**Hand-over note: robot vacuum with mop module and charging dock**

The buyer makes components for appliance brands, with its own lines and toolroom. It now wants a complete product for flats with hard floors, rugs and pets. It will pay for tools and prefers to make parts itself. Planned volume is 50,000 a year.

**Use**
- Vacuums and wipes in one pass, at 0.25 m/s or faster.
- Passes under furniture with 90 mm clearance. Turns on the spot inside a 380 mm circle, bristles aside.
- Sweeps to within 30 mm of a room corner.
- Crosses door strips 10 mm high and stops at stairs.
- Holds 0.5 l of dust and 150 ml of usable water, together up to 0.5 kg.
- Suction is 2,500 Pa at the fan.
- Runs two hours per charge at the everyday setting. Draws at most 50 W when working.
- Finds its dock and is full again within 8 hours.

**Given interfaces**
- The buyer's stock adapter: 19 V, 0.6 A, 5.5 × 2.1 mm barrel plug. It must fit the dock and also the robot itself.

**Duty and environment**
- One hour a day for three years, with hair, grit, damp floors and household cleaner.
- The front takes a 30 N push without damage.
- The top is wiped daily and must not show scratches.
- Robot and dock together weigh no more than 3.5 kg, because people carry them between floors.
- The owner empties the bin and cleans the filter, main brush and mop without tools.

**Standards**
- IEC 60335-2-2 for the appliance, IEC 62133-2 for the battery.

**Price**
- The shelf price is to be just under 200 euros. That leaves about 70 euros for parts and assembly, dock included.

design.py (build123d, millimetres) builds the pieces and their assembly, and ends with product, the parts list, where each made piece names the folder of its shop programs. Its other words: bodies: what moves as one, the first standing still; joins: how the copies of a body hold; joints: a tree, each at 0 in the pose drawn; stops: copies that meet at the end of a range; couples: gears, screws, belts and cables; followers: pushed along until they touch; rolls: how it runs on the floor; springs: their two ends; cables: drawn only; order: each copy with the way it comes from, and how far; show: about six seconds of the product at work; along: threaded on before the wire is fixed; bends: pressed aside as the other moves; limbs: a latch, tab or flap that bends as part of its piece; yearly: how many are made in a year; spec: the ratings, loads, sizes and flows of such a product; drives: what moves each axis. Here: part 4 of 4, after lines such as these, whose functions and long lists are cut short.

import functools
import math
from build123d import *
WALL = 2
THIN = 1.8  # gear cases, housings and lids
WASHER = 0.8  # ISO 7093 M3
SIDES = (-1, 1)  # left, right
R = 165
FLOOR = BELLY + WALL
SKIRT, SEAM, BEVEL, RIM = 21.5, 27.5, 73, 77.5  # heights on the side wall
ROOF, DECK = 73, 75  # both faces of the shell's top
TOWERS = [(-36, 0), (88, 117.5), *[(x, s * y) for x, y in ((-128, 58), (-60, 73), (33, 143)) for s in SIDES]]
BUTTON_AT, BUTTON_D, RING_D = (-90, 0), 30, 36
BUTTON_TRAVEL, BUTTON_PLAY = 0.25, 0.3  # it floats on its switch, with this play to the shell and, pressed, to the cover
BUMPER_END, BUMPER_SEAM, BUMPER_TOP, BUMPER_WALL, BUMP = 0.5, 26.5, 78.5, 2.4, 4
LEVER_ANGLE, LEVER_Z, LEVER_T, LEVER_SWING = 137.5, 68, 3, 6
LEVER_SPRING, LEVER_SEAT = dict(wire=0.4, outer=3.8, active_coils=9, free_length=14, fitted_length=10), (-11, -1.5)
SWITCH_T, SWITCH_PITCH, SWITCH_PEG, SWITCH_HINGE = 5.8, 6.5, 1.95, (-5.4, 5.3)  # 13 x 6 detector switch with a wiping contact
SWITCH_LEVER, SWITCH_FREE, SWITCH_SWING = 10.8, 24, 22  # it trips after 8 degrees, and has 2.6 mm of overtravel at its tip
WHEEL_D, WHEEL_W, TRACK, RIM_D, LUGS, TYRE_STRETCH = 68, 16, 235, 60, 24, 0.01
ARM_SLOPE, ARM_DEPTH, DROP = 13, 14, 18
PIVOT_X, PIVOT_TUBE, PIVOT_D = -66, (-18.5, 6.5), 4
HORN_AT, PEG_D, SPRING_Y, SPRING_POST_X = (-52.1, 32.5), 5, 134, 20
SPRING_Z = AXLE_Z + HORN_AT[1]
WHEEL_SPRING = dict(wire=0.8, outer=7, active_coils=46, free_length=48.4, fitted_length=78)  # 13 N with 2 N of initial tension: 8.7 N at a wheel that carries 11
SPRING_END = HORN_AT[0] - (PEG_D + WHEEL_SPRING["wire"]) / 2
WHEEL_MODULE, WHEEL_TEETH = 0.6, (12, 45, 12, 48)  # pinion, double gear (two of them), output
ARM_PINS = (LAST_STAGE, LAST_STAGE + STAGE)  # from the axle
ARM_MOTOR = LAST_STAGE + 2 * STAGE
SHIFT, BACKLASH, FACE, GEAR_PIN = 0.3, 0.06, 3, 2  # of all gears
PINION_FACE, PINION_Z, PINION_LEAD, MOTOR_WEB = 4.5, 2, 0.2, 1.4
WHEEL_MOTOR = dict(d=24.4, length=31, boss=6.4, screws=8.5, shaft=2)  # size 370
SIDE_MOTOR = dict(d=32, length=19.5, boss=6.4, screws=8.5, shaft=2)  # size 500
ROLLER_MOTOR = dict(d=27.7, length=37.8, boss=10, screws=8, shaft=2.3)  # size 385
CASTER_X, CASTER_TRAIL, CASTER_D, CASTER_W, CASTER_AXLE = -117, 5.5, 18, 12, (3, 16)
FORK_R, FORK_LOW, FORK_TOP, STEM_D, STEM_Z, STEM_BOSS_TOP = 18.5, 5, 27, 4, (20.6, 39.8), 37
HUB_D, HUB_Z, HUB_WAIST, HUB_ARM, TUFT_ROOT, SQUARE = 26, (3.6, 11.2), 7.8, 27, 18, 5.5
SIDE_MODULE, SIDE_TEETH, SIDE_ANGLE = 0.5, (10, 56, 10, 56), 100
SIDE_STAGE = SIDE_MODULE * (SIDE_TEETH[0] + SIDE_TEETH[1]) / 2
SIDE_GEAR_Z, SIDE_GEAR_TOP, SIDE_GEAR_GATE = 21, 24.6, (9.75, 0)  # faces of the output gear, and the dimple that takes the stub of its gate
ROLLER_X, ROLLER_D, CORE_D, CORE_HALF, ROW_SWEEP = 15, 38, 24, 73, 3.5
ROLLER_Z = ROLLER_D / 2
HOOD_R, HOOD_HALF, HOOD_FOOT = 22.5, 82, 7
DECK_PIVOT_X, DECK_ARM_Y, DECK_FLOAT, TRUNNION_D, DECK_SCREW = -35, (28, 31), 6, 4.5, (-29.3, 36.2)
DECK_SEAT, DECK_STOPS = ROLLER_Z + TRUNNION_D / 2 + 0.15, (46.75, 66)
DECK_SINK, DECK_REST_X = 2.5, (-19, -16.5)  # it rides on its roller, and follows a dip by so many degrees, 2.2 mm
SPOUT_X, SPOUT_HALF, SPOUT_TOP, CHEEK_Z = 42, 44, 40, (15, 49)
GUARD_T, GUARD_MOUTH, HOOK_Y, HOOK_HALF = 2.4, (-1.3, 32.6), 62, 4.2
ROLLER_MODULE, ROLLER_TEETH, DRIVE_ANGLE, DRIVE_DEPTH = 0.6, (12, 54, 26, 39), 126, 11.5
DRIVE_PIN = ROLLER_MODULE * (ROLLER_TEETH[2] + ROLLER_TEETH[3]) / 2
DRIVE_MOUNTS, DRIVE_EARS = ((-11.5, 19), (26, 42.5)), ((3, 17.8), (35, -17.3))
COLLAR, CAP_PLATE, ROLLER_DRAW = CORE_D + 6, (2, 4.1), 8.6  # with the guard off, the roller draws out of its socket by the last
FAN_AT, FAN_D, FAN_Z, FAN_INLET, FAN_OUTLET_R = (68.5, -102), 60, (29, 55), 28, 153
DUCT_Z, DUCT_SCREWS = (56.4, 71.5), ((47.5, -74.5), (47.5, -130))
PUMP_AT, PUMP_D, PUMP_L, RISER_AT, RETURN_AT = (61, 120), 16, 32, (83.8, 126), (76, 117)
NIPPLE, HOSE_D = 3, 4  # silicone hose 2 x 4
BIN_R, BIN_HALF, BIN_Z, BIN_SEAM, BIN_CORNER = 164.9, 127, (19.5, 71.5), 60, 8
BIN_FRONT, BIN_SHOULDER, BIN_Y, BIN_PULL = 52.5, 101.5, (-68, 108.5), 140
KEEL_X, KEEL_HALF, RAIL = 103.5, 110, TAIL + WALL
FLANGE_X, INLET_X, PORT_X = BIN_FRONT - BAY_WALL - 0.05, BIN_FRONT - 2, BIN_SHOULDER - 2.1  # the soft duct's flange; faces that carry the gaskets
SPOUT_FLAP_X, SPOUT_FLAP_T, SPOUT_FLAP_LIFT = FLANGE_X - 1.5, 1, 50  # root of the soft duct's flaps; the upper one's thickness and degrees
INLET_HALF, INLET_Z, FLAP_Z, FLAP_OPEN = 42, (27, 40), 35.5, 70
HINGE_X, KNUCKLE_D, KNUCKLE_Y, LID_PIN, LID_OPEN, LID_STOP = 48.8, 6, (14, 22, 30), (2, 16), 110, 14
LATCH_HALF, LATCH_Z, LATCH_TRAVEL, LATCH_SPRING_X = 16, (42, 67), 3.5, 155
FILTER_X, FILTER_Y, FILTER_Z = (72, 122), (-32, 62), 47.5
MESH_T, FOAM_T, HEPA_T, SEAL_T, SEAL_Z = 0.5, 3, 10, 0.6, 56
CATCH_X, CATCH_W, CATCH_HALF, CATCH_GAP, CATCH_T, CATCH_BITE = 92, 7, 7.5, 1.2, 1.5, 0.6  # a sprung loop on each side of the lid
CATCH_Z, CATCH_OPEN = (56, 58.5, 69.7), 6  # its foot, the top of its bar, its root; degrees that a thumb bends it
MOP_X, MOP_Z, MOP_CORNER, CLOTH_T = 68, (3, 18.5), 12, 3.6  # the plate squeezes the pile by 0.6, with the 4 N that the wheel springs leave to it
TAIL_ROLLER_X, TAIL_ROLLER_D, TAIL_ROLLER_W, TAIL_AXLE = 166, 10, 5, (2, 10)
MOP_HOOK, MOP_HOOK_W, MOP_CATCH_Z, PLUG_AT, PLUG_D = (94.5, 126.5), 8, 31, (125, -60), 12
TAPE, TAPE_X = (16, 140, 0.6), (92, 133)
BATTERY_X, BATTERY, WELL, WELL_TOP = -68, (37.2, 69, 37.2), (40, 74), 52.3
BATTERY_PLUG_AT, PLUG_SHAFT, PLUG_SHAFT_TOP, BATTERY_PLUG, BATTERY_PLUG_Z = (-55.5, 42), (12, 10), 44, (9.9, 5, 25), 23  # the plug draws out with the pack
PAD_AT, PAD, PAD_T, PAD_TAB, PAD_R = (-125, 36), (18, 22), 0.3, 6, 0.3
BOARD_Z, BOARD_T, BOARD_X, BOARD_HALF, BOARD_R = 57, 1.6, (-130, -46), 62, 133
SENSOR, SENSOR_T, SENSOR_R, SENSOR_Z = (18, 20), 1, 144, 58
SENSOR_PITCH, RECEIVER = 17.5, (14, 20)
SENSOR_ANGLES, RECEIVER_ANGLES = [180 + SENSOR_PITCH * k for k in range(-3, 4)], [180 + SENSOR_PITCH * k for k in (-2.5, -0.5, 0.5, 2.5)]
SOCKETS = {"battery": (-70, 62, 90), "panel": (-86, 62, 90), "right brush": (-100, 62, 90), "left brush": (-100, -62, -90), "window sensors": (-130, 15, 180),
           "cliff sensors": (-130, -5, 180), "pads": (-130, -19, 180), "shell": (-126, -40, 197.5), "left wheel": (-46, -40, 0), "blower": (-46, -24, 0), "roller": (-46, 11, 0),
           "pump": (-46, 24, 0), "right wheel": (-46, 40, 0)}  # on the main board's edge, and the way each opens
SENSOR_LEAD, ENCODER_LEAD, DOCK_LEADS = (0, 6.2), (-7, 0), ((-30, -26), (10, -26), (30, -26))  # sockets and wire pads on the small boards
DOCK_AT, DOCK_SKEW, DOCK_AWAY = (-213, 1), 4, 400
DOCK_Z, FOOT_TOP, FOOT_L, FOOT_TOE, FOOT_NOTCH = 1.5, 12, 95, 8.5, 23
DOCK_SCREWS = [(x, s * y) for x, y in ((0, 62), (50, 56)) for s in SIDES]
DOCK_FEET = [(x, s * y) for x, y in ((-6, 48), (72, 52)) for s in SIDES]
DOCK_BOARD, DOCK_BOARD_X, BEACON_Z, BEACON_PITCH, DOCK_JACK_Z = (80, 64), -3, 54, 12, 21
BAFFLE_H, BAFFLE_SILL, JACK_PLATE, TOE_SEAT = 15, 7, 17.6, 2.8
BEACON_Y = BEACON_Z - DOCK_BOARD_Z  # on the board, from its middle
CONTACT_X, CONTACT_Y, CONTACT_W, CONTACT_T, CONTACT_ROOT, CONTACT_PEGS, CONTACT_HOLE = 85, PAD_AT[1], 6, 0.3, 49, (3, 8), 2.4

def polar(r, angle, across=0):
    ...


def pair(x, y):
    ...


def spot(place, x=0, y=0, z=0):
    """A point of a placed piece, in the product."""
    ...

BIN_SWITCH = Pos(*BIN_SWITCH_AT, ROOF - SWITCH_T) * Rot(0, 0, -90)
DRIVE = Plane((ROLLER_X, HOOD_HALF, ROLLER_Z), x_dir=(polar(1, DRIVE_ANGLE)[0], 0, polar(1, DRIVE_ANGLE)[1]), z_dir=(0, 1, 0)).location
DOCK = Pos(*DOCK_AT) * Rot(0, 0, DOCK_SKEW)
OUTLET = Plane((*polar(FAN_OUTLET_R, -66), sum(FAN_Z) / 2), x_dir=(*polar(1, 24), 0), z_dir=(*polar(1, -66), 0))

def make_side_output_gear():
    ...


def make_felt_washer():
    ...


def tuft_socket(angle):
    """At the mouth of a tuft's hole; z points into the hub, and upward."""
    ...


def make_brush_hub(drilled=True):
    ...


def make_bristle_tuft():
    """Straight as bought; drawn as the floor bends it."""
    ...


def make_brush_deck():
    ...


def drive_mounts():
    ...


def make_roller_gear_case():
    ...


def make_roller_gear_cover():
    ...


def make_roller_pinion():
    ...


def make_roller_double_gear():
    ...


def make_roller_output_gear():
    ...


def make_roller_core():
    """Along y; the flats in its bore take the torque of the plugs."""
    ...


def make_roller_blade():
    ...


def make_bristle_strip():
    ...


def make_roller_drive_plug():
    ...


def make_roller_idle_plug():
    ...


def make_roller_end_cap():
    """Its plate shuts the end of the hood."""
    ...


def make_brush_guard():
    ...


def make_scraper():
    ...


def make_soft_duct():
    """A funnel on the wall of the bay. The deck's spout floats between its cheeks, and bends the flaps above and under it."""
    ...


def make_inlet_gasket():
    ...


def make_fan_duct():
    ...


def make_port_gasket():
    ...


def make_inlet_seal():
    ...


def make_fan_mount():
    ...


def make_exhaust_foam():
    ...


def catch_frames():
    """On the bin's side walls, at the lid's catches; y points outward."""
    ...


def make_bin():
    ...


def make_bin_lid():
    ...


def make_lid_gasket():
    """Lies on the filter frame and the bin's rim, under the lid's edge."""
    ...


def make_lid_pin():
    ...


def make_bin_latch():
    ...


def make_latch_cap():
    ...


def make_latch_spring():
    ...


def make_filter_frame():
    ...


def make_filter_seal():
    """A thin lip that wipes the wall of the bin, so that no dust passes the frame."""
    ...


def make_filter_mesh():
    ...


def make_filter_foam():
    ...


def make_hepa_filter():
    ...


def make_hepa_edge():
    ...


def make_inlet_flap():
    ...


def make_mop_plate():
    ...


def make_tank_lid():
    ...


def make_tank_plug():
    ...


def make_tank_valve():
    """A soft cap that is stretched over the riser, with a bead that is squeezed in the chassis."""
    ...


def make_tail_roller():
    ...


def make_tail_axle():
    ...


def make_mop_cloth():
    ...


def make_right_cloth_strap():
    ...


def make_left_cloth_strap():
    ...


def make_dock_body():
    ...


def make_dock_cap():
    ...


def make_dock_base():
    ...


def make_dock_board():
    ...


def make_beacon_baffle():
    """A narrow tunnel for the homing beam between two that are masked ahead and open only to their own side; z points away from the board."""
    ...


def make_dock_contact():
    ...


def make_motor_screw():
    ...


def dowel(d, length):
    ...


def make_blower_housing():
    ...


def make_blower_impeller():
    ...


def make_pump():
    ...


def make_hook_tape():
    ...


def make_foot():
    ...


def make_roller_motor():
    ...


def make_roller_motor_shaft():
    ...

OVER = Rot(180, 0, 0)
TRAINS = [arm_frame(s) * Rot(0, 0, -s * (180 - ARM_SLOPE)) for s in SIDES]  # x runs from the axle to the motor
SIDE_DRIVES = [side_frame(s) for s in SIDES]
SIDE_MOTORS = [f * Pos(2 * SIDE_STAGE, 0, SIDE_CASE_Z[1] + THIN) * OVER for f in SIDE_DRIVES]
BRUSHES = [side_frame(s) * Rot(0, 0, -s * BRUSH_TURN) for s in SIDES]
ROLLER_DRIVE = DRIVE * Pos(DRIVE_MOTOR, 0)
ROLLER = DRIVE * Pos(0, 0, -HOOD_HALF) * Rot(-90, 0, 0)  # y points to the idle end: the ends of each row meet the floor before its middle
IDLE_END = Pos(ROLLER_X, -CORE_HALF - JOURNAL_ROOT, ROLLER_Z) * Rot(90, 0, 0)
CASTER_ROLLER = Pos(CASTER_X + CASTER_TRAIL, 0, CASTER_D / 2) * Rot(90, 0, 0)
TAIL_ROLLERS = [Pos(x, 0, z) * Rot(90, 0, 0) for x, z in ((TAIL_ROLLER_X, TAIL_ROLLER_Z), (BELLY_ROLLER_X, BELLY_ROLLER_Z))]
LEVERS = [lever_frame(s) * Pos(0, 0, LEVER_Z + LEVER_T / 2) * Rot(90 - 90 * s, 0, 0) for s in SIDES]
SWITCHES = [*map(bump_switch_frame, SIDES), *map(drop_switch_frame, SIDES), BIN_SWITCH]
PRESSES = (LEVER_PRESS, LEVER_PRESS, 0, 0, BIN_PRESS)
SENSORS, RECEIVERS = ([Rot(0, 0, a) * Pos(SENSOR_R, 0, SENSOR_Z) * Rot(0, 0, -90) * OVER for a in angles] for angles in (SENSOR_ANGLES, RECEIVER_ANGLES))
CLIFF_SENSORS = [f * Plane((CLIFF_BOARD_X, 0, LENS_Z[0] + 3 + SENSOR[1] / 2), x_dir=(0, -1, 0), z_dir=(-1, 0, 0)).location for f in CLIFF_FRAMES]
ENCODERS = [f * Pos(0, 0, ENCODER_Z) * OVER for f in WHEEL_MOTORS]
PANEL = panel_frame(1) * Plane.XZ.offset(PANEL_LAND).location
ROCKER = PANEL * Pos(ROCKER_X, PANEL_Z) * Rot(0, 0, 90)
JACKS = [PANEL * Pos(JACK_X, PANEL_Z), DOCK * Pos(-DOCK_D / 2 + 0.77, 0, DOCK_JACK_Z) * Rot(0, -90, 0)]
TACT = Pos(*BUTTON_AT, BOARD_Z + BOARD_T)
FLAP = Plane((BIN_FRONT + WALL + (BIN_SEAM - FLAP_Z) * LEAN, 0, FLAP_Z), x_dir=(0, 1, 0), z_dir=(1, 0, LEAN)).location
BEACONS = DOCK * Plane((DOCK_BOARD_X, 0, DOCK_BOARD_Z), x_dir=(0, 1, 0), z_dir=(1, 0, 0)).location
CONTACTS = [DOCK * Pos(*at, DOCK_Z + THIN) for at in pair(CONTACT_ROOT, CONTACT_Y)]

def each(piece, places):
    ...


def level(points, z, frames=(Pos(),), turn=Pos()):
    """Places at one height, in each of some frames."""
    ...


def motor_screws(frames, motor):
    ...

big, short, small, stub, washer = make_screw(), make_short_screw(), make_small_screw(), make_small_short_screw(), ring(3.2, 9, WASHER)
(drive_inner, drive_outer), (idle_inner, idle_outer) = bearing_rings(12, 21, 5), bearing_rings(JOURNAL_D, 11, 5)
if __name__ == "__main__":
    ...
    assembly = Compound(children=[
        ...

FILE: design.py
        *each(make_side_output_gear(), BRUSHES),  # Side output gear
        *each(make_felt_washer(), level([(0, 0)], HUB_Z[1], BRUSHES)),  # Felt washer
        *each(make_brush_hub(), BRUSHES),  # Brush hub
        *each(make_bristle_tuft(), [f * Rot(0, 0, a) for f in BRUSHES for a in (0, 120, 240)]),  # Bristle tuft
        *each(small, level([(0, 0)], HUB_Z[0] + 1.9, BRUSHES, OVER)),  # Brush screw
        # brush deck
        Pos() * make_brush_deck(),  # Brush deck-1
        *each(washer, level(pair(*DECK_SCREW), DECK_SEAT)),  # Deck washer
        *each(short, level(pair(*DECK_SCREW), DECK_SEAT + WASHER)),  # Deck screw
        Pos() * make_brush_guard(),  # Brush guard-1
        Plane((GUARD_MOUTH[1], 0, HOOD_FOOT / 2), x_dir=(0, 1, 0), z_dir=(-1, 0, 0)).location * make_scraper(),  # Scraper-1
        Pos() * make_soft_duct(),  # Soft duct-1
        Plane.YZ.offset(INLET_X).location * make_inlet_gasket(),  # Inlet gasket-1
        DRIVE * make_roller_gear_case(),  # Roller gear case-1
        DRIVE * make_roller_gear_cover(),  # Roller gear cover-1
        *each(big, level(drive_mounts(), WALL, [DRIVE])),  # Roller case screw
        *each(small, level(DRIVE_EARS, DRIVE_DEPTH + WALL, [DRIVE])),  # Roller cover screw
        ROLLER_DRIVE * make_roller_motor(),  # Roller motor-1
        ROLLER_DRIVE * make_roller_motor_shaft(),  # Roller motor shaft-1
        *each(make_motor_screw(), motor_screws([ROLLER_DRIVE], ROLLER_MOTOR)),  # Roller motor screw
        ROLLER_DRIVE * Pos(0, 0, PINION_Z + 4) * make_roller_pinion(),  # Roller pinion-1
        DRIVE * Pos(DRIVE_PIN, 0, 0.3) * dowel(GEAR_PIN, 12),  # Roller gear pin-1
        DRIVE * Pos(DRIVE_PIN, 0, DRIVE_DEPTH - 1.5) * OVER * make_roller_double_gear(),  # Roller double gear-1
        DRIVE * make_roller_output_gear(),  # Roller output gear-1
        DRIVE * Pos(0, 0, THIN - 5) * drive_inner,  # Drive bearing inner-1
        DRIVE * Pos(0, 0, THIN - 5) * drive_outer,  # Drive bearing outer-1
        ROLLER * make_roller_core(),  # Roller core-1
        *each(make_roller_blade(), [ROLLER * Rot(0, a, 0) for a in (0, 180)]),  # Roller blade
        *each(make_bristle_strip(), [ROLLER * Rot(0, a, 0) for a in (90, 270)]),  # Bristle strip
        ROLLER * Pos(0, -CORE_HALF) * Rot(90, 0, 0) * make_roller_drive_plug(),  # Roller drive plug-1
        ROLLER * Pos(0, CORE_HALF) * Rot(-90, 0, 0) * make_roller_idle_plug(),  # Roller idle plug-1
        IDLE_END * idle_inner,  # Idle bearing inner-1
        IDLE_END * idle_outer,  # Idle bearing outer-1
        IDLE_END * make_roller_end_cap(),  # Roller end cap-1
        # air and water
        Pos() * make_blower_housing(),  # Blower-1
        Pos(*FAN_AT) * make_blower_impeller(),  # Blower impeller-1
        Pos(*FAN_AT, FAN_Z[0] - FOAM_T) * make_fan_mount(),  # Fan mount-1
        Pos(*FAN_AT, FAN_Z[1]) * make_inlet_seal(),  # Inlet seal-1
        Pos() * make_fan_duct(),  # Fan duct-1
        *each(big, level(DUCT_SCREWS, DUCT_Z[0] + WALL)),  # Duct screw
        Plane.YZ.offset(PORT_X).location * make_port_gasket(),  # Port gasket-1
        OUTLET.location * make_exhaust_foam(),  # Exhaust foam-1
        Pos(*PUMP_AT, RAIL) * make_pump(),  # Pump-1
        # bin
        Pos() * make_bin(),  # Bin-1
        Pos() * make_bin_lid(),  # Bin lid-1
        *each(make_lid_pin(), [Pos(HINGE_X, s * KNUCKLE_Y[0], BIN_SEAM) * Rot(-90 * s, 0, 0) for s in SIDES]),  # Lid pin
        Pos() * make_bin_latch(),  # Bin latch-1
        Pos() * make_latch_cap(),  # Latch cap-1
        Pos(LATCH_SPRING_X, 0, BIN_Z[0] + WALL) * make_latch_spring(),  # Latch spring-1
        FLAP * make_inlet_flap(),  # Inlet flap-1
        Pos() * make_filter_frame(),  # Filter frame-1
        Pos(0, 0, SEAL_Z) * make_filter_seal(),  # Filter seal-1
        Pos(0, 0, BIN_SEAM) * make_lid_gasket(),  # Lid gasket-1
        Pos(0, 0, FILTER_Z) * make_filter_mesh(),  # Filter mesh-1
        Pos(0, 0, FILTER_Z + MESH_T) * make_filter_foam(),  # Filter foam-1
        Pos(0, 0, FILTER_Z + MESH_T + FOAM_T) * make_hepa_filter(),  # HEPA filter-1
        Pos(0, 0, FILTER_Z + MESH_T + FOAM_T) * make_hepa_edge(),  # HEPA edge-1
        # mop module
        Pos() * make_mop_plate(),  # Mop plate-1
        Pos() * make_tank_lid(),  # Tank lid-1
        Pos(*PLUG_AT) * make_tank_plug(),  # Tank plug-1
        *each(make_tank_valve(), level([RISER_AT, RETURN_AT], 0)),  # Tank valve
        *each(make_tail_roller(), TAIL_ROLLERS),  # Tail roller
        *each(make_tail_axle(), level([(0, 0)], TAIL_AXLE[1] / 2, TAIL_ROLLERS, OVER)),  # Tail axle
        *each(make_hook_tape(), level([(x, 0) for x in TAPE_X], MOP_Z[0] - TAPE[2])),  # Hook tape
        Pos() * make_mop_cloth(),  # Mop cloth-1
        Pos() * make_left_cloth_strap(),  # Left cloth strap-1
        Pos() * make_right_cloth_strap(),  # Right cloth strap-1
        # dock
        DOCK * make_dock_base(),  # Dock base-1
        DOCK * make_dock_body(),  # Dock body-1
        DOCK * make_dock_cap(),  # Dock cap-1
        *each(small, level(DOCK_SCREWS[:2], DOCK_Z + 9, [DOCK], OVER)),  # Dock tower screw
        *each(small, level(DOCK_SCREWS[2:], TOE_SEAT, [DOCK], OVER)),  # Dock toe screw
        *each(make_foot(), level(DOCK_FEET, DOCK_Z, [DOCK])),  # Dock foot
        *each(make_dock_contact(), CONTACTS),  # Dock contact
        BEACONS * make_dock_board(),  # Dock board-1
        BEACONS * Pos(0, BEACON_Y, BOARD_T) * make_beacon_baffle(),  # Beacon baffle-1
        *each(small, level([(s * 2 * BEACON_PITCH, BEACON_Y) for s in SIDES], 0, [BEACONS], OVER)),  # Baffle screw
    ])


# The product

GREY, BLACK, WHITE, SMOKED, DARK_RED = "#b9b0aa plastic", "#1d1b1b plastic", "#ece8dc plastic", "#4d4440 clear", "#2c2022 plastic"
X, Y, Z = (1, 0, 0), (0, 1, 0), (0, 0, 1)
FRONT, LEFT, BELOW = (-1, 0, 0), (0, -1, 0), (0, 0, -1)
FLANKS = ((1, -1, "Left"), (2, 1, "Right"))  # copy, side, name
STAGES = WHEEL_TEETH[3] / WHEEL_TEETH[2], WHEEL_TEETH[1] / WHEEL_TEETH[2], WHEEL_TEETH[1] / WHEEL_TEETH[0]  # from the wheel to its motor

MADE = {
    ("ABS", GREY): ["Chassis", "Upper shell", "Bumper", "Bumper strip", "Battery door", "Mop plate", "Tank lid"],
    ("ABS", BLACK): ["Exhaust grille", "Switch panel", "Left wheel housing", "Right wheel housing", "Left arm case", "Right arm case", "Left arm cover", "Right arm cover", "Wheel",
                     "Side gear cover", "Brush deck", "Brush guard", "Roller core", "Roller drive plug", "Roller idle plug", "Roller end cap", "Fan duct",
                     "Sensor hood", "Filter frame", "Dock base", "Dock body", "Beacon baffle"],
    ("ABS", "chrome"): ["Button ring"],
    ("PC", "#d9d8d4 plastic"): ["Button"],
    ("PC", "clear"): ["Light guide"],
    ("PC", SMOKED): ["Bin", "Bin lid", "Latch cap"],
    ("PC", "#4a4244 plastic"): ["Bumper window", "Cliff lens"],
    ("PC", DARK_RED): ["Dock cap"],
    ("PP", WHITE): ["Board cover"],
    ("acetal (POM)", WHITE): ["Bump lever", "Wheel double gear", "Wheel output gear", "Side double gear", "Side output gear", "Roller double gear", "Roller output gear"],
    ("acetal (POM)", GREY): ["Bin latch"],
    ("PA6-GF30", BLACK): ["Roller gear case"],  # the roller's motor runs at up to 100 C
    ("acetal (POM)", BLACK): ["Caster fork", "Tail roller"],
    ("PA6", BLACK): ["Caster roller", "Brush hub", "Side gear case", "Roller gear cover"],
    ("rubber EPDM", "black rubber"): ["Bumper buffer", "Tyre", "Scraper", "Soft duct", "Inlet flap", "Filter seal"],
    ("TPE", "black rubber"): ["Roller blade"],  # a polyurethane grade, which takes glue
    ("silicone", "#9a9a9a rubber"): ["Tank plug", "Tank valve"],
    ("foam", "#303030 foam"): ["Fan mount", "Inlet seal", "Inlet gasket", "Port gasket", "Exhaust foam", "Filter foam", "Lid gasket", "Battery pad"],  # gaskets: soft polyurethane, 15 kPa at 25%
    ("felt", "white felt"): ["Felt washer"],
    ("fabric", "#ddd6d6 fabric"): ["Mop cloth", "Filter mesh"],
    ("brass C360", "brass"): ["Wheel pinion", "Side pinion", "Roller pinion"],
    ("brass C260", "nickel"): ["Charging pad"],
    ("phosphor bronze", "nickel"): ["Dock contact"],
    ("stainless spring steel 301", "stainless steel"): ["Bumper spring"],
    ("stainless steel 303", "stainless steel"): ["Wheel shaft"],
    ("spring steel", "zinc steel"): ["Wheel spring"],
    ("stainless steel 304", "stainless steel"): ["Latch spring", "Lever spring", "Caster stem", "Caster axle", "Lid pin", "Tail axle"],
    ("FR4", "green"): ["Main board", "Sensor board", "Receiver board", "Encoder board", "Dock board"],
}
STANDARD = {
    "TAPPING 2.9x9.5": ["Shell screw", "Door screw", "Board screw", "Housing screw", "Side drive screw", "Roller case screw", "Duct screw"],
    "TAPPING 2.9x6.5": ["Deck screw"],
    "TAPPING 2.2x6.5": ["Sensor screw", "Lever screw", "Strip screw", "Arm screw", "Brush screw", "Roller cover screw", "Dock tower screw", "Dock toe screw", "Baffle screw"],
    "TAPPING 2.2x4.5": ["Leaf screw"],
    "ISO7045 M2.5x4": ["Wheel motor screw", "Side motor screw", "Roller motor screw"],  # these and the next carry a nylon locking patch
    "ISO7045 M2.5x6": ["Axle screw"],
    "ISO2338 4x35": ["Arm pivot"], "ISO2338 2x14": ["Wheel gear pin"], "ISO2338 2x12": ["Roller gear pin", "Side gear pin"],
    "JACK 5.5x2.1": ["Jack"], "FOOT 10x1.5": ["Dock foot"],
    "BEARING 6801": ["Drive bearing inner", "Drive bearing outer"], "BEARING 685": ["Idle bearing inner", "Idle bearing outer"],
}


def bought(name, material, finish, **grams):
    return {piece.replace("_", " "): {"bought": name, "material": material, "finish": finish, "grams": g} for piece, g in grams.items()}


def thread(d, pitch, start, end, male=False):
    return {"male": male, "d": d, "pitch": pitch, "from": start, "to": end}


pieces = {
    **{name: {"folder": name.lower().replace(" ", "_"), "material": material, "finish": finish} for (material, finish), names in MADE.items() for name in names},
    **{name: {"bought": size} for size, names in STANDARD.items() for name in names},
    **bought("toughened glass disc 300 x 3 with a hole of 34, painted on the back", "glass", "#ded8d2 paint", Top_plate=523),
    **bought("large or penny washer ISO7093 M3, 9 x 0.8, zinc steel", "mild steel S235", "zinc steel", Lever_washer=0.35, Axle_washer=0.35, Deck_washer=0.35),
    **bought("sintered bronze flanged bush 6 x 10 x 6, flange 12 x 1", "sintered bronze", "bronze", Wheel_bush=2.2),
    **bought("round wire grip ring 0.5 for a 4 mm caster stem", "stainless steel 304", "stainless steel", Caster_clip=0.02),
    **bought("ring magnet 6 x 2 x 2, magnetised across, neodymium", "neodymium", "nickel", Encoder_magnet=0.4),
    **bought("panel nut M8 x 1, 10 across flats", "brass", "nickel", Jack_nut=0.6),
    **bought("brushed DC motor 370 with tail shaft, 12 V, 2 W, 5600 rpm", "steel", "zinc steel", Wheel_motor=50, Wheel_motor_shaft=1),
    **bought("brushed DC motor 500, 12 V, 1.5 W, 5600 rpm", "steel", "zinc steel", Side_motor=44, Side_motor_shaft=0.7),
    **bought("brushed DC motor RS-385, 12 V, 9 W, 9500 rpm", "steel", "zinc steel", Roller_motor=74, Roller_motor_shaft=1.6),
    **bought("brushless blower motor 60 x 26 with driver and speed signal, 14.4 V, 22 W, 2500 Pa", "PBT-GF30", BLACK, Blower=95, Blower_impeller=20),
    **bought("micro diaphragm water pump 16 x 32, 5 V, 1 W", "ABS", WHITE, Pump=16),
    **bought("lithium-ion battery pack 4S1P 18650, 14.4 V, 3200 mAh, with protection and thermistor", "lithium-ion", "#2d62b8 plastic", Battery=200),
    **bought("latched inline connector Micro-Fit 3.0, 3-pole, 5 A", "PA6", BLACK, Battery_plug=1.5),
    **bought("self-adhesive low-profile hook tape 140 x 16", "PA6", WHITE, Hook_tape=0.9),
    **bought("lever detector microswitch 12.8 x 6.5 x 5.8, 0.1 A, 0.5 N, 2.6 mm overtravel", "PA6", BLACK, Microswitch=0.45),
    **bought("lever detector microswitch 12.8 x 6.5 x 5.8, 0.1 A, 0.5 N, 2.6 mm overtravel", "stainless steel 304", "stainless steel", Microswitch_lever=0.1),
    **bought("tactile switch 6 x 6 x 5, surface mount, 1.6 N", "PA6", BLACK, Start_switch=0.2, Start_switch_plunger=0.03),
    **bought("rectangular rocker switch 15 x 10.5, cut-out 13.5 x 8.5, 1-pole, 3 A", "PA6", BLACK, Main_switch=1.6, Main_switch_rocker=0.3),
    **bought("nylon bristle tuft 3 x 64, fused at the root", "PA6", BLACK, Bristle_tuft=0.4),
    **bought("nylon strip brush 142 x 9", "PA6", "#8f9296 plastic", Bristle_strip=2),
    **bought("pleated HEPA filter H11 with a foam edge, 95 x 51 x 10", "paper", "white paper", HEPA_filter=8.5),
    **bought("pleated HEPA filter H11 with a foam edge, 95 x 51 x 10", "foam", "#303030 foam", HEPA_edge=0.5),
    **bought("woven elastic band 5 x 0.6", "fabric", "white fabric", Left_cloth_strap=0.2, Right_cloth_strap=0.2),
}
for name, motor in (("Wheel motor", WHEEL_MOTOR), ("Side motor", SIDE_MOTOR), ("Roller motor", ROLLER_MOTOR)):
    pieces[name]["threads"] = [thread(2.5, 0.45, (*at, 0), (*at, -4)) for at in pair(0, motor["screws"])]
pieces["Jack nut"]["threads"] = [thread(8, 1, (0, 0, 0), (0, 0, 2))]
for name in ("Bumper spring", "Dock contact", "Bristle tuft", "Caster clip"):
    pieces[name]["flexible"] = True
pieces["Charging pad"]["set"] = True


def copies(name, *numbers):
    return [f"{name}-{k}" for k in numbers]


def one(*names, k=1):
    return [f"{name}-{k}" for name in names]


def share(name, count, k):
    """The copies on flank k of a piece that each flank has so many of."""
    return copies(name, *range(count * (k - 1) + 1, count * k + 1))


def way(place, x=0, y=0, z=1):
    """A direction of a placed piece, in the product."""
    return tuple(round(v, 6) for v in (place * Pos(x, y, z)).position - place.position)


def hinge(name, on, place, **more):
    """It moves the body of its own name about the z of a place."""
    return {"name": name, "type": "hinge", "on": on, "moves": name, "at": spot(place), "axis": way(place), **more}


def slide(name, on, at, axis, travel, start=0, **more):
    return {"name": name, "type": "slide", "on": on, "moves": name, "at": at, "axis": axis, "range": [start, travel], **more}


def switch_hinge(name, k):
    pressed = PRESSES[k - 1]
    return hinge(name, "frame", SWITCHES[k - 1] * Pos(*SWITCH_HINGE, SWITCH_T / 2) * OVER, range=[-pressed, SWITCH_SWING - pressed])


def mesh(follows, drive, ratio, *between):
    return {"follows": follows, "drive": drive, "ratio": ratio, "between": between}


def stop(joint, at, *between):
    return {"joint": joint, "at": at, "between": between}


def follower(joint, *between):
    return {"joint": joint, "between": between, "toward": -1}


def put(names, come_from=Z, travel=70, **more):
    return {"put": [names] if isinstance(names, str) else names, "from": come_from, "travel": travel, **more}


def group(name, first, *steps):
    return {"group": name, "steps": [{"put": [first] if isinstance(first, str) else first}, *steps]}


along_y = lambda x, z: Pos(x, 0, z) * Rot(-90, 0, 0)
bodies = {
    "frame": ["Chassis-1"],
    "bumper": [*one("Bumper", "Bumper window", "Bumper buffer", "Bumper strip"), *share("Strip screw", 6, 1)],
    "button": ["Button-1"],
    "start switch": ["Start switch plunger-1"],
    "main switch": ["Main switch rocker-1"],
    "caster": one("Caster fork", "Caster stem", "Caster clip", "Caster axle"),
    "caster roller": ["Caster roller-1"],
    "tail roller": ["Tail roller-1"],
    "belly roller": ["Tail roller-2"],
    "deck": [*one("Brush deck", "Brush guard", "Scraper", "Roller gear case", "Roller gear cover", "Roller motor", "Roller gear pin", "Drive bearing outer", "Idle bearing outer", "Roller end cap"),
             *[c for name in ("Roller case screw", "Roller cover screw", "Roller motor screw") for c in copies(name, 1, 2)]],
    "roller": [*one("Roller core", "Roller drive plug", "Roller idle plug", "Roller output gear", "Drive bearing inner", "Idle bearing inner"), *copies("Roller blade", 1, 2), *copies("Bristle strip", 1, 2)],
    "roller gear": ["Roller double gear-1"],
    "roller rotor": one("Roller motor shaft", "Roller pinion"),
    "fan": ["Blower impeller-1"],
    "bin": [*one("Bin", "Latch cap", "Latch spring", "Inlet flap", "Filter frame", "Filter seal", "Lid gasket", "Filter mesh", "Filter foam", "HEPA filter", "HEPA edge"), *copies("Lid pin", 1, 2)],
    "lid": ["Bin lid-1"],
    "latch": ["Bin latch-1"],
    "bin switch": ["Microswitch lever-5"],
    "dock": [*one("Dock base", "Dock body", "Dock cap", "Dock board", "Beacon baffle"), "Jack-2", "Jack nut-2", *share("Dock foot", 4, 1),
             *[c for name in ("Dock contact", "Dock tower screw", "Dock toe screw", "Baffle screw") for c in copies(name, 1, 2)]],
}
joints = [
    slide("bumper", "frame", (-R, 0, SEAM), X, BUMP),  # at a glancing knock it also sways and yaws in its guides
    slide("button", "frame", (*BUTTON_AT, DECK), BELOW, BUTTON_TRAVEL, start=-BUTTON_PLAY, holds_by="hand"),
    slide("start switch", "frame", spot(TACT, z=5), BELOW, BUTTON_TRAVEL),
    hinge("main switch", "frame", ROCKER * along_y(0, 0.75), range=[0, 22], holds_by=one("Main switch rocker", "Main switch")),
    hinge("caster", "frame", Pos(CASTER_X, 0, FORK_TOP)),
    hinge("caster roller", "caster", CASTER_ROLLER),
    hinge("tail roller", "frame", TAIL_ROLLERS[0]),
    hinge("belly roller", "frame", TAIL_ROLLERS[1]),
    hinge("deck", "frame", along_y(DECK_PIVOT_X, ROLLER_Z) * OVER, range=[-DECK_SINK, DECK_FLOAT], holds_by="load", lifted=True),
    hinge("roller", "deck", DRIVE),
    hinge("roller gear", "deck", DRIVE * Pos(DRIVE_PIN, 0)),
    hinge("roller rotor", "deck", ROLLER_DRIVE),
    hinge("fan", "frame", Pos(*FAN_AT, FAN_Z[0])),
    slide("bin", "frame", (BIN_FRONT, 0, RAIL), X, BIN_PULL, comes_out=True, after={"latch": LATCH_TRAVEL}),
    slide("latch", "bin", (LATCH_SPRING_X, 0, LATCH_Z[0]), BELOW, LATCH_TRAVEL),
    hinge("lid", "bin", along_y(HINGE_X, BIN_SEAM) * OVER, range=[0, LID_OPEN], holds_by=one("Bin lid", "Bin"),
          after={"latch": LATCH_TRAVEL, "bin": BIN_PULL, "left lid catch": CATCH_OPEN, "right lid catch": CATCH_OPEN}),
    switch_hinge("bin switch", 5),
    slide("dock", "frame", spot(DOCK), FRONT, DOCK_AWAY, loose=True),  # no guide joins them: the dock stands on the floor, and stays behind when the robot backs away
]
# Undone by hand, though listed as joins: the guard's latches, the mop module's hooks, the tank's plug, the filter frame with its seal, the HEPA filter, and the cloth,
# which hangs in two elastic loops ("tie") and clings to the hook tapes. The flap is glued along its top strip only, the glass lies on elastic tape,
# and the pads' tabs are folded over ("stake")
joins = [
    *[[f"{a}-1", f"{b}-1", how] for a, b, how in (
        ("Top plate", "Upper shell", "glue"), ("Button ring", "Top plate", "glue"), ("Light guide", "Upper shell", "press"), ("Main switch", "Switch panel", "snap"),
        ("Start switch", "Main board", "solder"), ("Bumper window", "Bumper", "glue"), ("Bumper buffer", "Bumper", "glue"), ("Caster stem", "Caster fork", "press"),
        ("Caster axle", "Caster fork", "press"), ("Caster clip", "Caster stem", "snap"), ("Brush guard", "Brush deck", "snap"), ("Scraper", "Brush guard", "glue"),
        ("Soft duct", "Chassis", "glue"), ("Inlet gasket", "Soft duct", "glue"), ("Roller pinion", "Roller motor shaft", "press"), ("Roller gear pin", "Roller gear case", "press"),
        ("Drive bearing outer", "Roller gear case", "glue"), ("Drive bearing inner", "Roller output gear", "press"), ("Roller drive plug", "Roller core", "glue"),
        ("Roller idle plug", "Roller core", "glue"), ("Idle bearing inner", "Roller idle plug", "glue"), ("Idle bearing outer", "Roller end cap", "glue"),
        ("Fan mount", "Blower", "glue"), ("Inlet seal", "Blower", "glue"), ("Exhaust foam", "Blower", "glue"), ("Port gasket", "Fan duct", "glue"), ("Pump", "Chassis", "press"),
        ("Latch cap", "Bin", "weld"), ("Inlet flap", "Bin", "glue"), ("Filter mesh", "Filter frame", "glue"), ("Filter seal", "Filter frame", "glue"), ("Filter seal", "Bin", "press"), ("Filter foam", "Filter mesh", "rests"),
        ("HEPA edge", "Filter frame", "press"), ("Lid gasket", "Filter frame", "glue"), ("Battery pad", "Battery door", "glue"),
        ("Tank lid", "Mop plate", "weld"), ("Tank lid", "Chassis", "snap"), ("Tank plug", "Tank lid", "press"), ("Tank valve", "Tank lid", "press"), ("Tail axle", "Mop plate", "press"),
        ("Left cloth strap", "Mop cloth", "sew"), ("Right cloth strap", "Mop cloth", "sew"), ("Left cloth strap", "Mop plate", "tie"), ("Right cloth strap", "Mop plate", "tie"),
        ("Dock cap", "Dock body", "glue"))],
    *[[f"Cliff lens-{k}", other, "glue"] for k in (1, 2, 3) for other in ("Chassis-1", f"Sensor board-{len(SENSORS) + k}")],
    *[[f"Sensor hood-{k}", f"Sensor board-{k}", "glue"] for k in range(1, len(SENSORS + CLIFF_SENSORS) + 1)],
    ["Tank valve-2", "Tank lid-1", "press"], ["Tail axle-2", "Chassis-1", "press"],
    *[[f"Microswitch-{k}", "Upper shell-1", "glue"] for k in (1, 2, 5)],
    *[[c, "Dock base-1", "glue"] for c in share("Dock foot", 4, 1)],
]
couples = [
    mesh("roller gear", "roller", -ROLLER_TEETH[3] / ROLLER_TEETH[2], *one("Roller double gear", "Roller output gear")),
    mesh("roller rotor", "roller gear", -ROLLER_TEETH[1] / ROLLER_TEETH[0], *one("Roller pinion", "Roller double gear")),
]
stops = [
    stop("bumper", 0, "Bumper strip-1", "Chassis-1"), stop("bumper", BUMP, "Bumper strip-1", "Chassis-1"),
    stop("button", -BUTTON_PLAY, "Button-1", "Upper shell-1"), stop("start switch", BUTTON_TRAVEL, "Start switch plunger-1", "Start switch-1"),
    stop("deck", -DECK_SINK, "Brush deck-1", "Chassis-1"), stop("deck", DECK_FLOAT, "Roller gear case-1", "Upper shell-1"),
    stop("bin", 0, "Bin-1", "Chassis-1"), stop("latch", 0, "Bin latch-1", "Latch cap-1"), stop("latch", LATCH_TRAVEL, "Bin latch-1", "Bin-1"),
    stop("lid", 0, "Bin lid-1", "Bin-1"), stop("lid", LID_OPEN, "Bin lid-1", "Bin-1"),
]
followers = [follower("start switch", "Start switch plunger-1", "Button-1"), follower("bin switch", "Microswitch lever-5", "Bin lid-1"), follower("spout flap", "spout flap", "Brush deck-1")]
springs = [{"copy": "Latch spring-1", "from": ["bin", (LATCH_SPRING_X, 0, BIN_Z[0] + WALL)], "to": ["latch", (LATCH_SPRING_X, 0, LATCH_Z[0])]}]
drives = [
    {"joint": "roller", "by": one("Roller motor", "Roller motor shaft"), "rated": 0.05, "peak": 0.2, "speed": 6900, "brake": False},
    {"joint": "fan", "by": one("Blower", "Blower impeller"), "rated": 0.01, "peak": 0.02, "speed": 90000, "brake": False},
]
lid_catches = [{"name": f"{Side.lower()} lid catch", "of": "Bin lid-1", "at": spot(f, 0, CATCH_GAP + CATCH_T / 2, CATCH_Z[2]), "axis": way(f, 1, 0, 0), "range": [0, CATCH_OPEN],
                "after": {"latch": LATCH_TRAVEL, "bin": BIN_PULL},
                "box": [(CATCH_X - CATCH_HALF - 0.5, min(y + s * 0.5, y + s * 5), CATCH_Z[0] - 1), (CATCH_X + CATCH_HALF + 0.5, max(y + s * 0.5, y + s * 5), CATCH_Z[2] - 0.5)]}
               for (_, s, Side), f, y in zip(FLANKS, catch_frames(), BIN_Y)]
spout_flap = {"name": "spout flap", "of": "Soft duct-1", "at": (SPOUT_FLAP_X, 0, SPOUT_TOP + SPOUT_FLAP_T / 2), "axis": Y, "range": [0, SPOUT_FLAP_LIFT],
              "box": [(ROLLER_X, -SPOUT_HALF, SPOUT_TOP - 1), (SPOUT_FLAP_X - 0.5, SPOUT_HALF, SPOUT_TOP + 2)]}
modules, fitted, under_shell = [], [], []
for k, s, Side in FLANKS:
    side, i, outboard, inboard = Side.lower(), k - 1, (0, s, 0), (0, -s, 0)
    arm, wheel, slow, fast, rotor, brush, brush_gear, brush_rotor, lever = (f"{side} {name}" for name in (
        "arm", "wheel", "slow gear", "fast gear", "wheel rotor", "brush", "brush gear", "brush rotor", "lever"))
    case, cover, housing = one(f"{Side} arm case", f"{Side} arm cover", f"{Side} wheel housing")
    mine = lambda *names: one(*names, k=k)
    slow_gear, fast_gear = share("Wheel double gear", 2, k)
    bushes, pins, tufts = share("Wheel bush", 2, k), share("Wheel gear pin", 2, k), share("Bristle tuft", 3, k)
    bodies |= {
        arm: [case, cover, *mine("Arm pivot", "Wheel motor", "Encoder board"), *bushes, *pins, *share("Arm screw", 3, k), *share("Wheel motor screw", 2, k)],
        wheel: mine("Wheel", "Tyre", "Wheel shaft", "Wheel output gear", "Axle washer", "Axle screw"),
        slow: [slow_gear], fast: [fast_gear], rotor: mine("Wheel motor shaft", "Wheel pinion", "Encoder magnet"),
        brush: [*mine("Side output gear", "Brush hub", "Felt washer", "Brush screw"), *tufts],
        brush_gear: mine("Side double gear"), brush_rotor: mine("Side motor shaft", "Side pinion"),
        lever: mine("Bump lever"), f"{side} bump switch": mine("Microswitch lever"), f"{side} drop switch": [f"Microswitch lever-{k + 2}"],
    }
    joints += [
        hinge(arm, "frame", Pos(0, s * TRACK / 2) * along_y(PIVOT_X, SEAM), range=[0, DROP], lifted=True, after={brush: -s * 60}),
        *[hinge(name, arm, TRAINS[i] * Pos(x, 0)) for name, x in zip((wheel, slow, fast, rotor), (0, *ARM_PINS, ARM_MOTOR))],
        *[hinge(name, "frame", SIDE_DRIVES[i] * Pos(n * SIDE_STAGE, 0, SIDE_GEAR_Z)) for n, name in enumerate((brush, brush_gear, brush_rotor))],
        hinge(lever, "frame", LEVERS[i], range=[0, LEVER_SWING]),
        switch_hinge(f"{side} bump switch", k), switch_hinge(f"{side} drop switch", k + 2),
    ]
    joins += [
        *[[c, case, "press"] for c in (*mine("Arm pivot"), *bushes, *pins)],
        *[[*mine(a, b), how] for a, b, how in (
            ("Wheel pinion", "Wheel motor shaft", "press"), ("Encoder magnet", "Wheel motor shaft", "glue"), ("Encoder board", "Wheel motor", "solder"), ("Wheel output gear", "Wheel shaft", "press"),
            ("Tyre", "Wheel", "press"), ("Side pinion", "Side motor shaft", "press"), ("Side gear pin", "Side gear case", "press"))],
        *[[c, *mine("Brush hub"), "glue"] for c in tufts],
        *[[c, "Roller core-1", "glue"] for c in mine("Roller blade", "Bristle strip")],
        [f"Microswitch-{k + 2}", housing, "glue"], [*mine("Lid pin"), "Bin-1", "press"], [*mine("Hook tape"), "Mop plate-1", "glue"], [*mine("Charging pad"), "Chassis-1", "stake"],
    ]
    couples += [
        mesh(slow, wheel, -STAGES[0], slow_gear, *mine("Wheel output gear")), mesh(fast, slow, -STAGES[1], fast_gear, slow_gear), mesh(rotor, fast, -STAGES[2], *mine("Wheel pinion"), fast_gear),
        mesh(brush_gear, brush, -SIDE_TEETH[3] / SIDE_TEETH[2], *mine("Side double gear", "Side output gear")),
        mesh(brush_rotor, brush_gear, -SIDE_TEETH[1] / SIDE_TEETH[0], *mine("Side pinion", "Side double gear")),
    ]
    stops += [stop(arm, 0, case, housing), stop(arm, DROP, case, housing), stop(lever, 0, *mine("Bump lever"), "Upper shell-1")]
    followers += [follower(lever, *mine("Bump lever"), "Bumper-1"), follower(f"{side} bump switch", *mine("Microswitch lever", "Bump lever")), follower(f"{side} drop switch", f"Microswitch lever-{k + 2}", case)]
    springs.append({"copy": f"Wheel spring-{k}", "from": [arm, (SPRING_END, s * SPRING_Y, SPRING_Z)], "to": ["frame", (SPRING_END + WHEEL_SPRING["fitted_length"], s * SPRING_Y, SPRING_Z)]})
    springs.append({"copy": f"Lever spring-{k}", "from": [lever, spot(LEVERS[i], *LEVER_SEAT)], "to": ["frame", spot(LEVERS[i], LEVER_SEAT[0], LEVER_SEAT[1] - LEVER_SPRING["fitted_length"])]})
    drives += [
        {"joint": wheel, "by": mine("Wheel motor", "Wheel motor shaft"), "rated": 0.1, "peak": 0.35, "speed": 480, "brake": False},
        {"joint": brush, "by": mine("Side motor", "Side motor shaft"), "rated": 0.03, "peak": 0.12, "speed": 900, "brake": False},
    ]
    modules += [
        group(f"{side} tyre", mine("Wheel"), put(mine("Tyre"), inboard, 20)),
        group(arm, case, put([*mine("Arm pivot"), bushes[1], *pins], outboard, 40), put(bushes[0], inboard, 12),
              put(mine("Wheel motor", "Wheel motor shaft"), inboard, 30), put([*share("Wheel motor screw", 2, k), *mine("Wheel pinion")], outboard, 20),
              put(mine("Encoder board"), inboard, 10), put(mine("Encoder magnet"), inboard, 10), put(fast_gear, outboard, 20), put(mine("Wheel shaft"), outboard, 35),
              put(slow_gear, outboard, 20), put(mine("Wheel output gear"), outboard, 20), put(cover, outboard, 20), put(share("Arm screw", 3, k), outboard, 15),
              put(f"@{side} tyre", inboard, 30), put(mine("Axle washer"), inboard, 10), put(mine("Axle screw"), inboard, 15)),
        group(f"{side} side motor", mine("Side gear cover"), put(mine("Side motor", "Side motor shaft"), Z, 15), put([*share("Side motor screw", 2, k), *mine("Side pinion")], BELOW, 15)),
        group(f"{side} side drive", mine("Side gear case"), put(mine("Side gear pin", "Side output gear"), Z, 30), put(mine("Side double gear"), Z, 15), put(f"@{side} side motor", Z, 15)),
        group(f"{side} side brush", mine("Brush hub"), *[put(c, way(BRUSHES[i] * tuft_socket(120 * n).location, z=-1), 15) for n, c in enumerate(tufts)]),
    ]
    fitted += [
        put(f"@{arm}"), put(housing), put(share("Housing screw", 3, k)), put([f"Microswitch-{k + 2}", f"Microswitch lever-{k + 2}"], Z, 20), put(mine("Wheel spring"), outboard, 20),
        put(f"@{side} side drive"), put(share("Side drive screw", 2, k)),
    ]
    under_shell += [put(mine("Microswitch", "Microswitch lever"), BELOW, 20), *[put(mine(name), BELOW, 20) for name in ("Bump lever", "Lever washer", "Lever screw", "Lever spring")]]

behind_panel, behind_dock, before_dock = way(PANEL, z=-1), way(DOCK, -1, 0, 0), way(DOCK, 1, 0, 0)
order = [
    {"put": ["Chassis-1"]}, put(copies("Charging pad", 1, 2), BELOW, 20), put("Tail roller-2", BELOW, 15), put("Tail axle-2", Y, 12), put(copies("Cliff lens", 1, 2, 3), Z, 40),
    *[group(f"sensor {k}", f"Sensor board-{k}", put(f"Sensor hood-{k}", way(f), 10)) for k, f in enumerate(SENSORS + CLIFF_SENSORS, 1)], *[put(f"@sensor {k}", Z, 40) for k in (8, 9, 10)],
    group("caster", "Caster fork-1", put("Caster stem-1", Z, 20), put("Caster roller-1", BELOW, 25), put("Caster axle-1", Y, 30), put("Caster clip-1", FRONT, 8)),
    put("@caster", BELOW, 40), put("Bumper spring-1", FRONT, 20), put("Leaf screw-1", FRONT, 15),
    *modules, *fitted,
    group("roller", "Roller core-1", put("Roller drive plug-1", Y, 20), put("Roller idle plug-1", LEFT, 20),
          *[put(c, way(ROLLER * Rot(0, 90 * n, 0)), 15) for n, c in enumerate(("Roller blade-1", "Bristle strip-1", "Roller blade-2", "Bristle strip-2"))],
          put(one("Idle bearing inner", "Idle bearing outer"), LEFT, 15), put("Roller end cap-1", LEFT, 15)),
    group("roller drive", "Roller gear case-1", put(one("Drive bearing inner", "Drive bearing outer"), Y, 20), put(one("Roller gear pin", "Roller output gear"), Y, 25),
          put(one("Roller motor", "Roller motor shaft"), LEFT, 20), put([*copies("Roller motor screw", 1, 2), "Roller pinion-1"], Y, 20), put("Roller double gear-1", Y, 20),
          put("Roller gear cover-1", Y, 15), put(copies("Roller cover screw", 1, 2), Y, 15)),
    group("deck", "Brush deck-1", put("@roller drive", Y, 50), put(copies("Roller case screw", 1, 2), Y, 25)),
    put("@deck"), put("Soft duct-1"), put("Inlet gasket-1"), put(copies("Deck washer", 1, 2)), put(copies("Deck screw", 1, 2)),
    group("blower", one("Blower", "Blower impeller"), put("Fan mount-1", BELOW, 10), put("Inlet seal-1", Z, 10), put("Exhaust foam-1", way(OUTLET.location), 10)),
    group("duct", "Fan duct-1", put("Port gasket-1", X, 10)),
    put(["@blower"]), put("Pump-1"), put("@duct"), put(copies("Duct screw", 1, 2)),
    group("main board", "Main board-1", put(one("Start switch", "Start switch plunger"), Z, 10)),
    put("@main board"), put("Board cover-1"), put(share("Board screw", 4, 1)),
    group("panel", "Switch panel-1", put(one("Main switch", "Main switch rocker"), way(PANEL), 25), put("Jack-1", way(PANEL), 20), put("Jack nut-1", behind_panel, 15)),
    put("@panel"), put("Exhaust grille-1"), put("Button-1", Z, 30),
    group("filter frame", "Filter frame-1", put("Filter seal-1", BELOW, 20), put("Lid gasket-1", Z, 20)),
    group("bin", "Bin-1", put(one("Latch spring", "Inlet flap")), put("Bin latch-1"), put("Latch cap-1", Z, 15), put("@filter frame", Z, 25),
          *[put(one(*names), Z, 25) for names in (["Filter mesh"], ["Filter foam"], ["HEPA filter", "HEPA edge"], ["Bin lid"])], put("Lid pin-1", LEFT, 20), put("Lid pin-2", Y, 20)),
    put("@bin", X, BIN_PULL),
    group("shell", "Upper shell-1", *under_shell, put(["Light guide-1", *share("Receiver board", 4, 1)], BELOW, 25), *[put(f"@sensor {k}", BELOW, 25) for k in range(1, 8)],
          put(share("Sensor screw", 11, 1), BELOW, 15),
          put(["Microswitch-5", "Microswitch lever-5"], BELOW, 20)),
    put("@shell"), put(share("Shell screw", len(TOWERS), 1), BELOW),
    group("bumper", "Bumper-1", put("Bumper window-1", FRONT, 20), put("Bumper buffer-1", FRONT, 20)),
    {"put": ["@bumper"], "path": [(0, 0, 1.3), (-170, 0, 0)]}, put("Bumper strip-1", BELOW, 25), put(share("Strip screw", 6, 1), BELOW, 25),
    put("Top plate-1", Z, 10), put("Button ring-1", Z, 10),
    put(one("Battery", "Battery plug"), BELOW), group("door", "Battery door-1", put("Battery pad-1", Z, 10)), put("@door", BELOW, 20), put(copies("Door screw", 1, 2), BELOW, 20),
    {"put": ["@roller"], "path": [(0, -ROLLER_DRAW, 0), (0, 0, -45)]},
    group("guard", "Brush guard-1", put("Scraper-1", BELOW, 10)), put("@guard", BELOW, 25),
    put(copies("Felt washer", 1, 2), BELOW, 15), put("@left side brush", BELOW, 15), put("@right side brush", BELOW, 15), put(copies("Brush screw", 1, 2), BELOW, 15),
    group("mop", "Mop plate-1", put("Tail roller-1", BELOW, 15), put("Tail axle-1", Y, 12), put("Tank lid-1", Z, 20), put(["Tank plug-1", *copies("Tank valve", 1, 2)], Z, 10),
          put(copies("Hook tape", 1, 2), BELOW, 10), put("Mop cloth-1", BELOW, 10), {"put": one("Left cloth strap", "Right cloth strap"), "in_place": "tied"}),
    put("@mop", BELOW, 20),
    group("beacons", "Dock board-1", put("Beacon baffle-1", before_dock, 15), put(copies("Baffle screw", 1, 2), behind_dock, 15)),
    group("dock", "Dock base-1", put(copies("Dock contact", 1, 2), Z, 10), put("Jack-2", behind_dock, 20), put("Jack nut-2", before_dock, 15), put("@beacons", Z, 15), put("Dock body-1", Z, 80),
          put([*copies("Dock tower screw", 1, 2), *copies("Dock toe screw", 1, 2), *share("Dock foot", 4, 1)], BELOW, 20), put("Dock cap-1", Z, 40)),
    put("@dock", FRONT, 80),
]


def lead(d, finish, *stops, beside=0):
    """A cable or hose through points on the frame, or through (body, point)."""
    stops = [stop if isinstance(stop[0], str) else ("frame", stop) for stop in stops]
    stops = [(body, tuple(round(v + beside, 3) for v in at)) for body, at in stops]
    points = [Vector(at) for _, at in stops]
    runs = [(b - a).normalized() for a, b in zip(points, points[1:])]
    heading = [(a + b).normalized() for a, b in zip(runs[:1] + runs, runs + runs[-1:])]
    return {"d": d, "finish": finish, "through": [[body, at, tuple(round(v, 3) for v in to)] for (body, at), to in zip(stops, heading)]}


def twin(d, *stops):
    """Both poles side by side."""
    return [lead(d, finish, *stops, beside=s * d / 3) for s, finish in POLES]


def plug(name, beside=0, depth=4):
    """The last straight run into a socket of the main board."""
    x, y, angle = SOCKETS[name]
    return [spot(Pos(x, y, BOARD_Z + BOARD_T + 2.5) * Rot(0, 0, angle), out, beside) for out in (4, -depth)]


def ring_way(r, z, *angles):
    return [(*polar(r, a), z) for a in angles]


def off_board(place):
    """Out of a sensor's socket, which opens toward its inner edge."""
    return [spot(place, SENSOR_LEAD[0], SENSOR_LEAD[1] + out, SENSOR_T + 2) for out in (1, 6)]


def tag(place, motor, s, out=0):
    return spot(place, 0, s * motor["d"] / 3, -motor["length"] - 3.5 - out)


# Supply rails
#   19 V, 0.6 A: adapter to the dock's jack, through its board and contacts to the pads; or to the side jack. Both feed a CN3704 charger on the main board,
#     0.6 A to 16.8 V within 1%, which needs neither the controller nor the main switch, watches the pack's thermistor and wakes a flat pack with a trickle.
#   14.4 V, 2.9 A at full suction and 4.7 A with roller and wheels stalled: battery with its protection, inline plug, 5 A fuse, a 45 A MOSFET whose gate the main switch closes,
#     then the motor drivers and the regulators; a shunt reads the pack's current.
#   5 V, 0.5 A: step-down converter, for the pump. 3.3 V, 0.3 A: regulator, for controller, radio, gyroscope, encoders and infrared sensors.
# Loads and inputs, each on the socket of its name
#   wheel motors: a DRV8870 bridge each, which holds them to 0.49 A and brakes by shorting; their ribbon also carries the Hall encoder; the drop switch shares the plug.
#   roller motor: a third DRV8870, which holds it to 3.3 A, on a 10 A socket.
#   side brush motors, 0.85 A stalled: low-side MOSFETs with freewheel diodes. By their shunts and the roller's the controller finds a stall and cuts them.
#     Both motors and their looms are alike; the left socket has its poles the other way round, so that both brushes sweep inward.
#   pump, 0.2 A: a low-side MOSFET.
#   blower, 1.5 A: its own driver, with speed command and speed signal.
#   window and cliff sensors: a loom each, with a plug at every board, to analogue inputs. Start switch: a digital input.
#   shell: four 38 kHz receivers for the dock's beacons, both bump switches and the bin switch, to digital inputs.
#   There is no stop button; the main switch cuts every drive.
# Motors, switches, jacks and pads come with their looms soldered on. Only two plugs tie the shell to the chassis, "shell" and "window sensors";
# both lie at the open nose, and have a loop by which they are mated before the shell is lowered.
# The leads of battery, blower, encoders and sensors have three to ten cores, as their sockets have; each is drawn as two, and the dock's adapter is left out
POLES, HOSE = ((-1, "red plastic"), (1, "black plastic")), "clear silicone hose"
over_housing = [(42, 110, 60), (34, 100, 66), (-20, 100, 66)]
to_panel = [*over_housing, (-60, 92, 66), (-82, 78, 63), *plug("panel", depth=8)]
to_shell = [(-103, -78, 66), (-100, -84, 61), (-100, -96, 59), (-108, -97, 59), (-116, -78, 62), (-119, -60, 66), (-125, -50, 66.5), (-132, -46, 64), *plug("shell")]  # with its loop
round_nose = [(-104, 76, 67), *ring_way(133.5, 66, *range(150, 211, 10)), (-110, -70, 66)]
cables = [
    *twin(1.6, (BATTERY_PLUG_AT[0], BATTERY[1] / 2, 21), (BATTERY_PLUG_AT[0], 38.5, 18.5), (*BATTERY_PLUG_AT, 20), (*BATTERY_PLUG_AT, BATTERY_PLUG_Z + 1)),
    *twin(1.6, (*BATTERY_PLUG_AT, BATTERY_PLUG_Z + BATTERY_PLUG[2] - 1), (-57, 44, 52), (-66, 58, 52), (BATTERY_X - 1, 73, 54), *plug("battery", depth=8)),
    *[lead(1.5, POLES[0][1], spot(ROCKER, x, 0, -16), (49, 131, 47 + x), (44, 121, 55), *to_panel) for x in (0, 5)],
    *twin(1.2, spot(JACKS[0], z=-13), (69, 128, 46), (64, 132, 55), (50, 128, 58), *to_panel),
    *twin(1, (PUMP_AT[0] - PUMP_D / 2, PUMP_AT[1], 34), (45, 119, 38), (42, 115, 50), *over_housing[:-1], (-16, 100, 66), (-28, 88, 66), (-30, 34, 63), *plug("pump")),
    *twin(1.3, spot(Pos(*FAN_AT), *polar(FAN_D / 2, 155), 38), (34, -90, 45), (22, -86, 60), (-15, -45, 63), (-30, -26, 61), *plug("blower")),
    *twin(1, spot(BIN_SWITCH, 0, -5, SWITCH_T / 2), (36, 75, 68), (28, 60, 66), (10, 10, 64), (-24, -20, 66), (-44, -74, 68), (-56, -83, 68), (-80, -80, 68), (-97, -74, 68), *to_shell),
    *[lead(1.5, finish, ("deck", tag(ROLLER_DRIVE, ROLLER_MOTOR, s)), ("deck", tag(ROLLER_DRIVE, ROLLER_MOTOR, s, 8)), (-22, 17 + s, 59), *plug("roller", s, depth=8)) for s, finish in POLES],
    *[wire for a, b, angle in zip(SENSORS, SENSORS[1:], SENSOR_ANGLES) for wire in twin(1, *off_board(a), *ring_way(127.5, 54.5, angle + SENSOR_PITCH / 2), *off_board(b)[::-1])],
    *twin(1, *off_board(SENSORS[3]), (-124, 3, 52), (-105, 4, 50), (-99, 11, 48), (-105, 18, 48), (-128, 13, 50), (-135, 11.3, 54), (-137.5, 11.3, 58.5), (-137.5, 13.5, 61.5), *plug("window sensors")),
    *[wire for a, b in ((0, 1), (1, 2), (2, 3)) for wire in twin(1, *off_board(RECEIVERS[a]), *ring_way(125, 53, *[RECEIVER_ANGLES[a] + (RECEIVER_ANGLES[b] - RECEIVER_ANGLES[a]) * f for f in (0.25, 0.75)]),
                                                                 *off_board(RECEIVERS[b])[::-1])],

    *twin(1, *off_board(RECEIVERS[3]), (-92, -84, 57), (-94, -78, 63), (-99, -75, 66), *to_shell),
    *twin(1, spot(SWITCHES[0], 0, -5, SWITCH_T / 2), (-79, -92, 70), (-88, -80, 69), (-97, -74, 68), *to_shell),
    *twin(1, spot(SWITCHES[1], 0, -5, SWITCH_T / 2), (-79, 92, 70), *round_nose, *to_shell),
    *twin(1, *off_board(CLIFF_SENSORS[0]), (-139, -8, 49), (-136, -11.3, 54), (-137, -11.3, 59), (-137.5, -8, 62), *plug("cliff sensors")),
    # water: tank riser to pump, pump back to the mop's gutter
    lead(HOSE_D, HOSE, (*RISER_AT, RAIL + 6), (*RISER_AT, 58), (72.5, 125, 69), (PUMP_AT[0], PUMP_AT[1] + 4, 58), (PUMP_AT[0], PUMP_AT[1] + 4, RAIL + PUMP_L + 1)),
    lead(HOSE_D, HOSE, (PUMP_AT[0], PUMP_AT[1] - 4, RAIL + PUMP_L + 1), (PUMP_AT[0], PUMP_AT[1] - 4, 59), (68.5, 116.5, 68), (*RETURN_AT, 59), (*RETURN_AT, RAIL + 6)),
    # dock
    *twin(1.2, *[("dock", at) for at in (spot(JACKS[1], z=-12), spot(DOCK, -6, 4, 17), spot(BEACONS, *DOCK_LEADS[1], -3), spot(BEACONS, *DOCK_LEADS[1]))]),
    *[lead(1.2, finish, *[("dock", at) for at in (spot(f, 0.8, 0, CONTACT_T), spot(f, -5, 0, 1.5), spot(f, -38, 0, 3), spot(BEACONS, *pad, 6), spot(BEACONS, *pad, BOARD_T))])
      for f, pad, (_, finish) in zip(CONTACTS, DOCK_LEADS[::2], POLES)],
]
for k, s, Side in FLANKS:
    side, i = Side.lower(), k - 1
    to_wheel = [(-44, s * 76, 67), (-36, s * 58, 65), (-35, s * 45, 62), *plug(f"{side} wheel")]
    cables += [
        *twin(1, *[(f"{side} arm", spot(ENCODERS[i], *ENCODER_LEAD, z)) for z in (SENSOR_T, 4)], (-47, s * 86, 51), (-51, s * 88, 59), (-50, s * 85, 65), *to_wheel),
        *twin(1, spot(SWITCHES[2 + i], 0, -5, SWITCH_T / 2), (-44, s * 105, 64), *to_wheel),
        *[lead(1.2, finish, tag(SIDE_MOTORS[i], SIDE_MOTOR, e), (tag(SIDE_MOTORS[i], SIDE_MOTOR, e)[0], s * 66, 54), (-100 + 4 * e * s, s * 71, 57), *plug(f"{side} brush")) for e, finish in POLES],
        lead(1.2, POLES[i][1], (PAD_AT[0] - 7.5, s * PAD_AT[1], FLOOR + PAD_T), (PAD_AT[0] - 7.5, s * PAD_AT[1], 25), (-133, s * 28, 42), (-136, -20, 50), (-139, -21, 57), *plug("pads")),
        *twin(1, *off_board(CLIFF_SENSORS[3 - k]), *ring_way(146, 47, s * 131), *ring_way(149.5, 46, s * 145, s * 156, s * 166),
             (-144, s * 10, 48), *off_board(CLIFF_SENSORS[0])[::-1]),
    ]

product = {
    "name": "Robot vacuum with mop module and charging dock",
    "yearly": 50000,
    "pieces": pieces, "bodies": bodies, "joins": joins, "joints": joints, "stops": stops, "couples": couples, "followers": followers, "springs": springs, "drives": drives,
    "bends": [["Bumper spring-1", "Bumper-1"], ["Soft duct-1", "Brush deck-1"]],
    "limbs": [{"name": "flap", "of": "Inlet flap-1", "box": [[-INLET_HALF - 3, -FLAP_Z, -1], [INLET_HALF + 3, INLET_Z[1] - FLAP_Z + 1, 2]], "at": spot(FLAP, y=INLET_Z[1] - FLAP_Z + 1), "axis": LEFT,
               "range": [0, FLAP_OPEN]}, spout_flap, *lid_catches],
    "rolls": {"along": FRONT, "wheels": [["left wheel", "Tyre-1"], ["right wheel", "Tyre-2"], ["caster roller", "Caster roller-1"]]},
    "cables": cables, "order": order,
    "show": [
        {"move": {"button": BUTTON_TRAVEL}, "seconds": 0.3}, {"move": {"button": 0}, "seconds": 0.3}, {"light": True, "seconds": 0.2},
        {"move": {"roll": -DOCK_AWAY, "dock": DOCK_AWAY, "fan": 1440}, "seconds": 1.8},
        {"move": {"roll": -100, "dock": 100, "left brush": -1080, "right brush": 1080, "roller": -2160, "fan": 4320}, "seconds": 2.2, "steady": True},
        {"move": {"bumper": BUMP, "deck": DECK_FLOAT}, "seconds": 0.3}, {"move": {"bumper": 0, "deck": 0}, "seconds": 0.3},
        {"move": {"roll": 0, "dock": 0, "fan": 5760}, "seconds": 1},
    ],
    "spec": {"size": [None, None, 80], "grams": 2900 + 150, "volts": 14.4, "watts": 50, "run_hours": 2,
             "loads": [{"on": "Bumper-1", "newtons": 30, "way": X, "at": (-R, 0, SEAM)}],  # the wheels push with 21 N at most
             "flows": [{"of": "air", "bar": 0.025, "in": (SPOUT_X - 4, 0, ROLLER_Z + 10), "out": spot(OUTLET.location, z=-3), "open": {"flap": FLAP_OPEN}, "bore": 8}]},
}
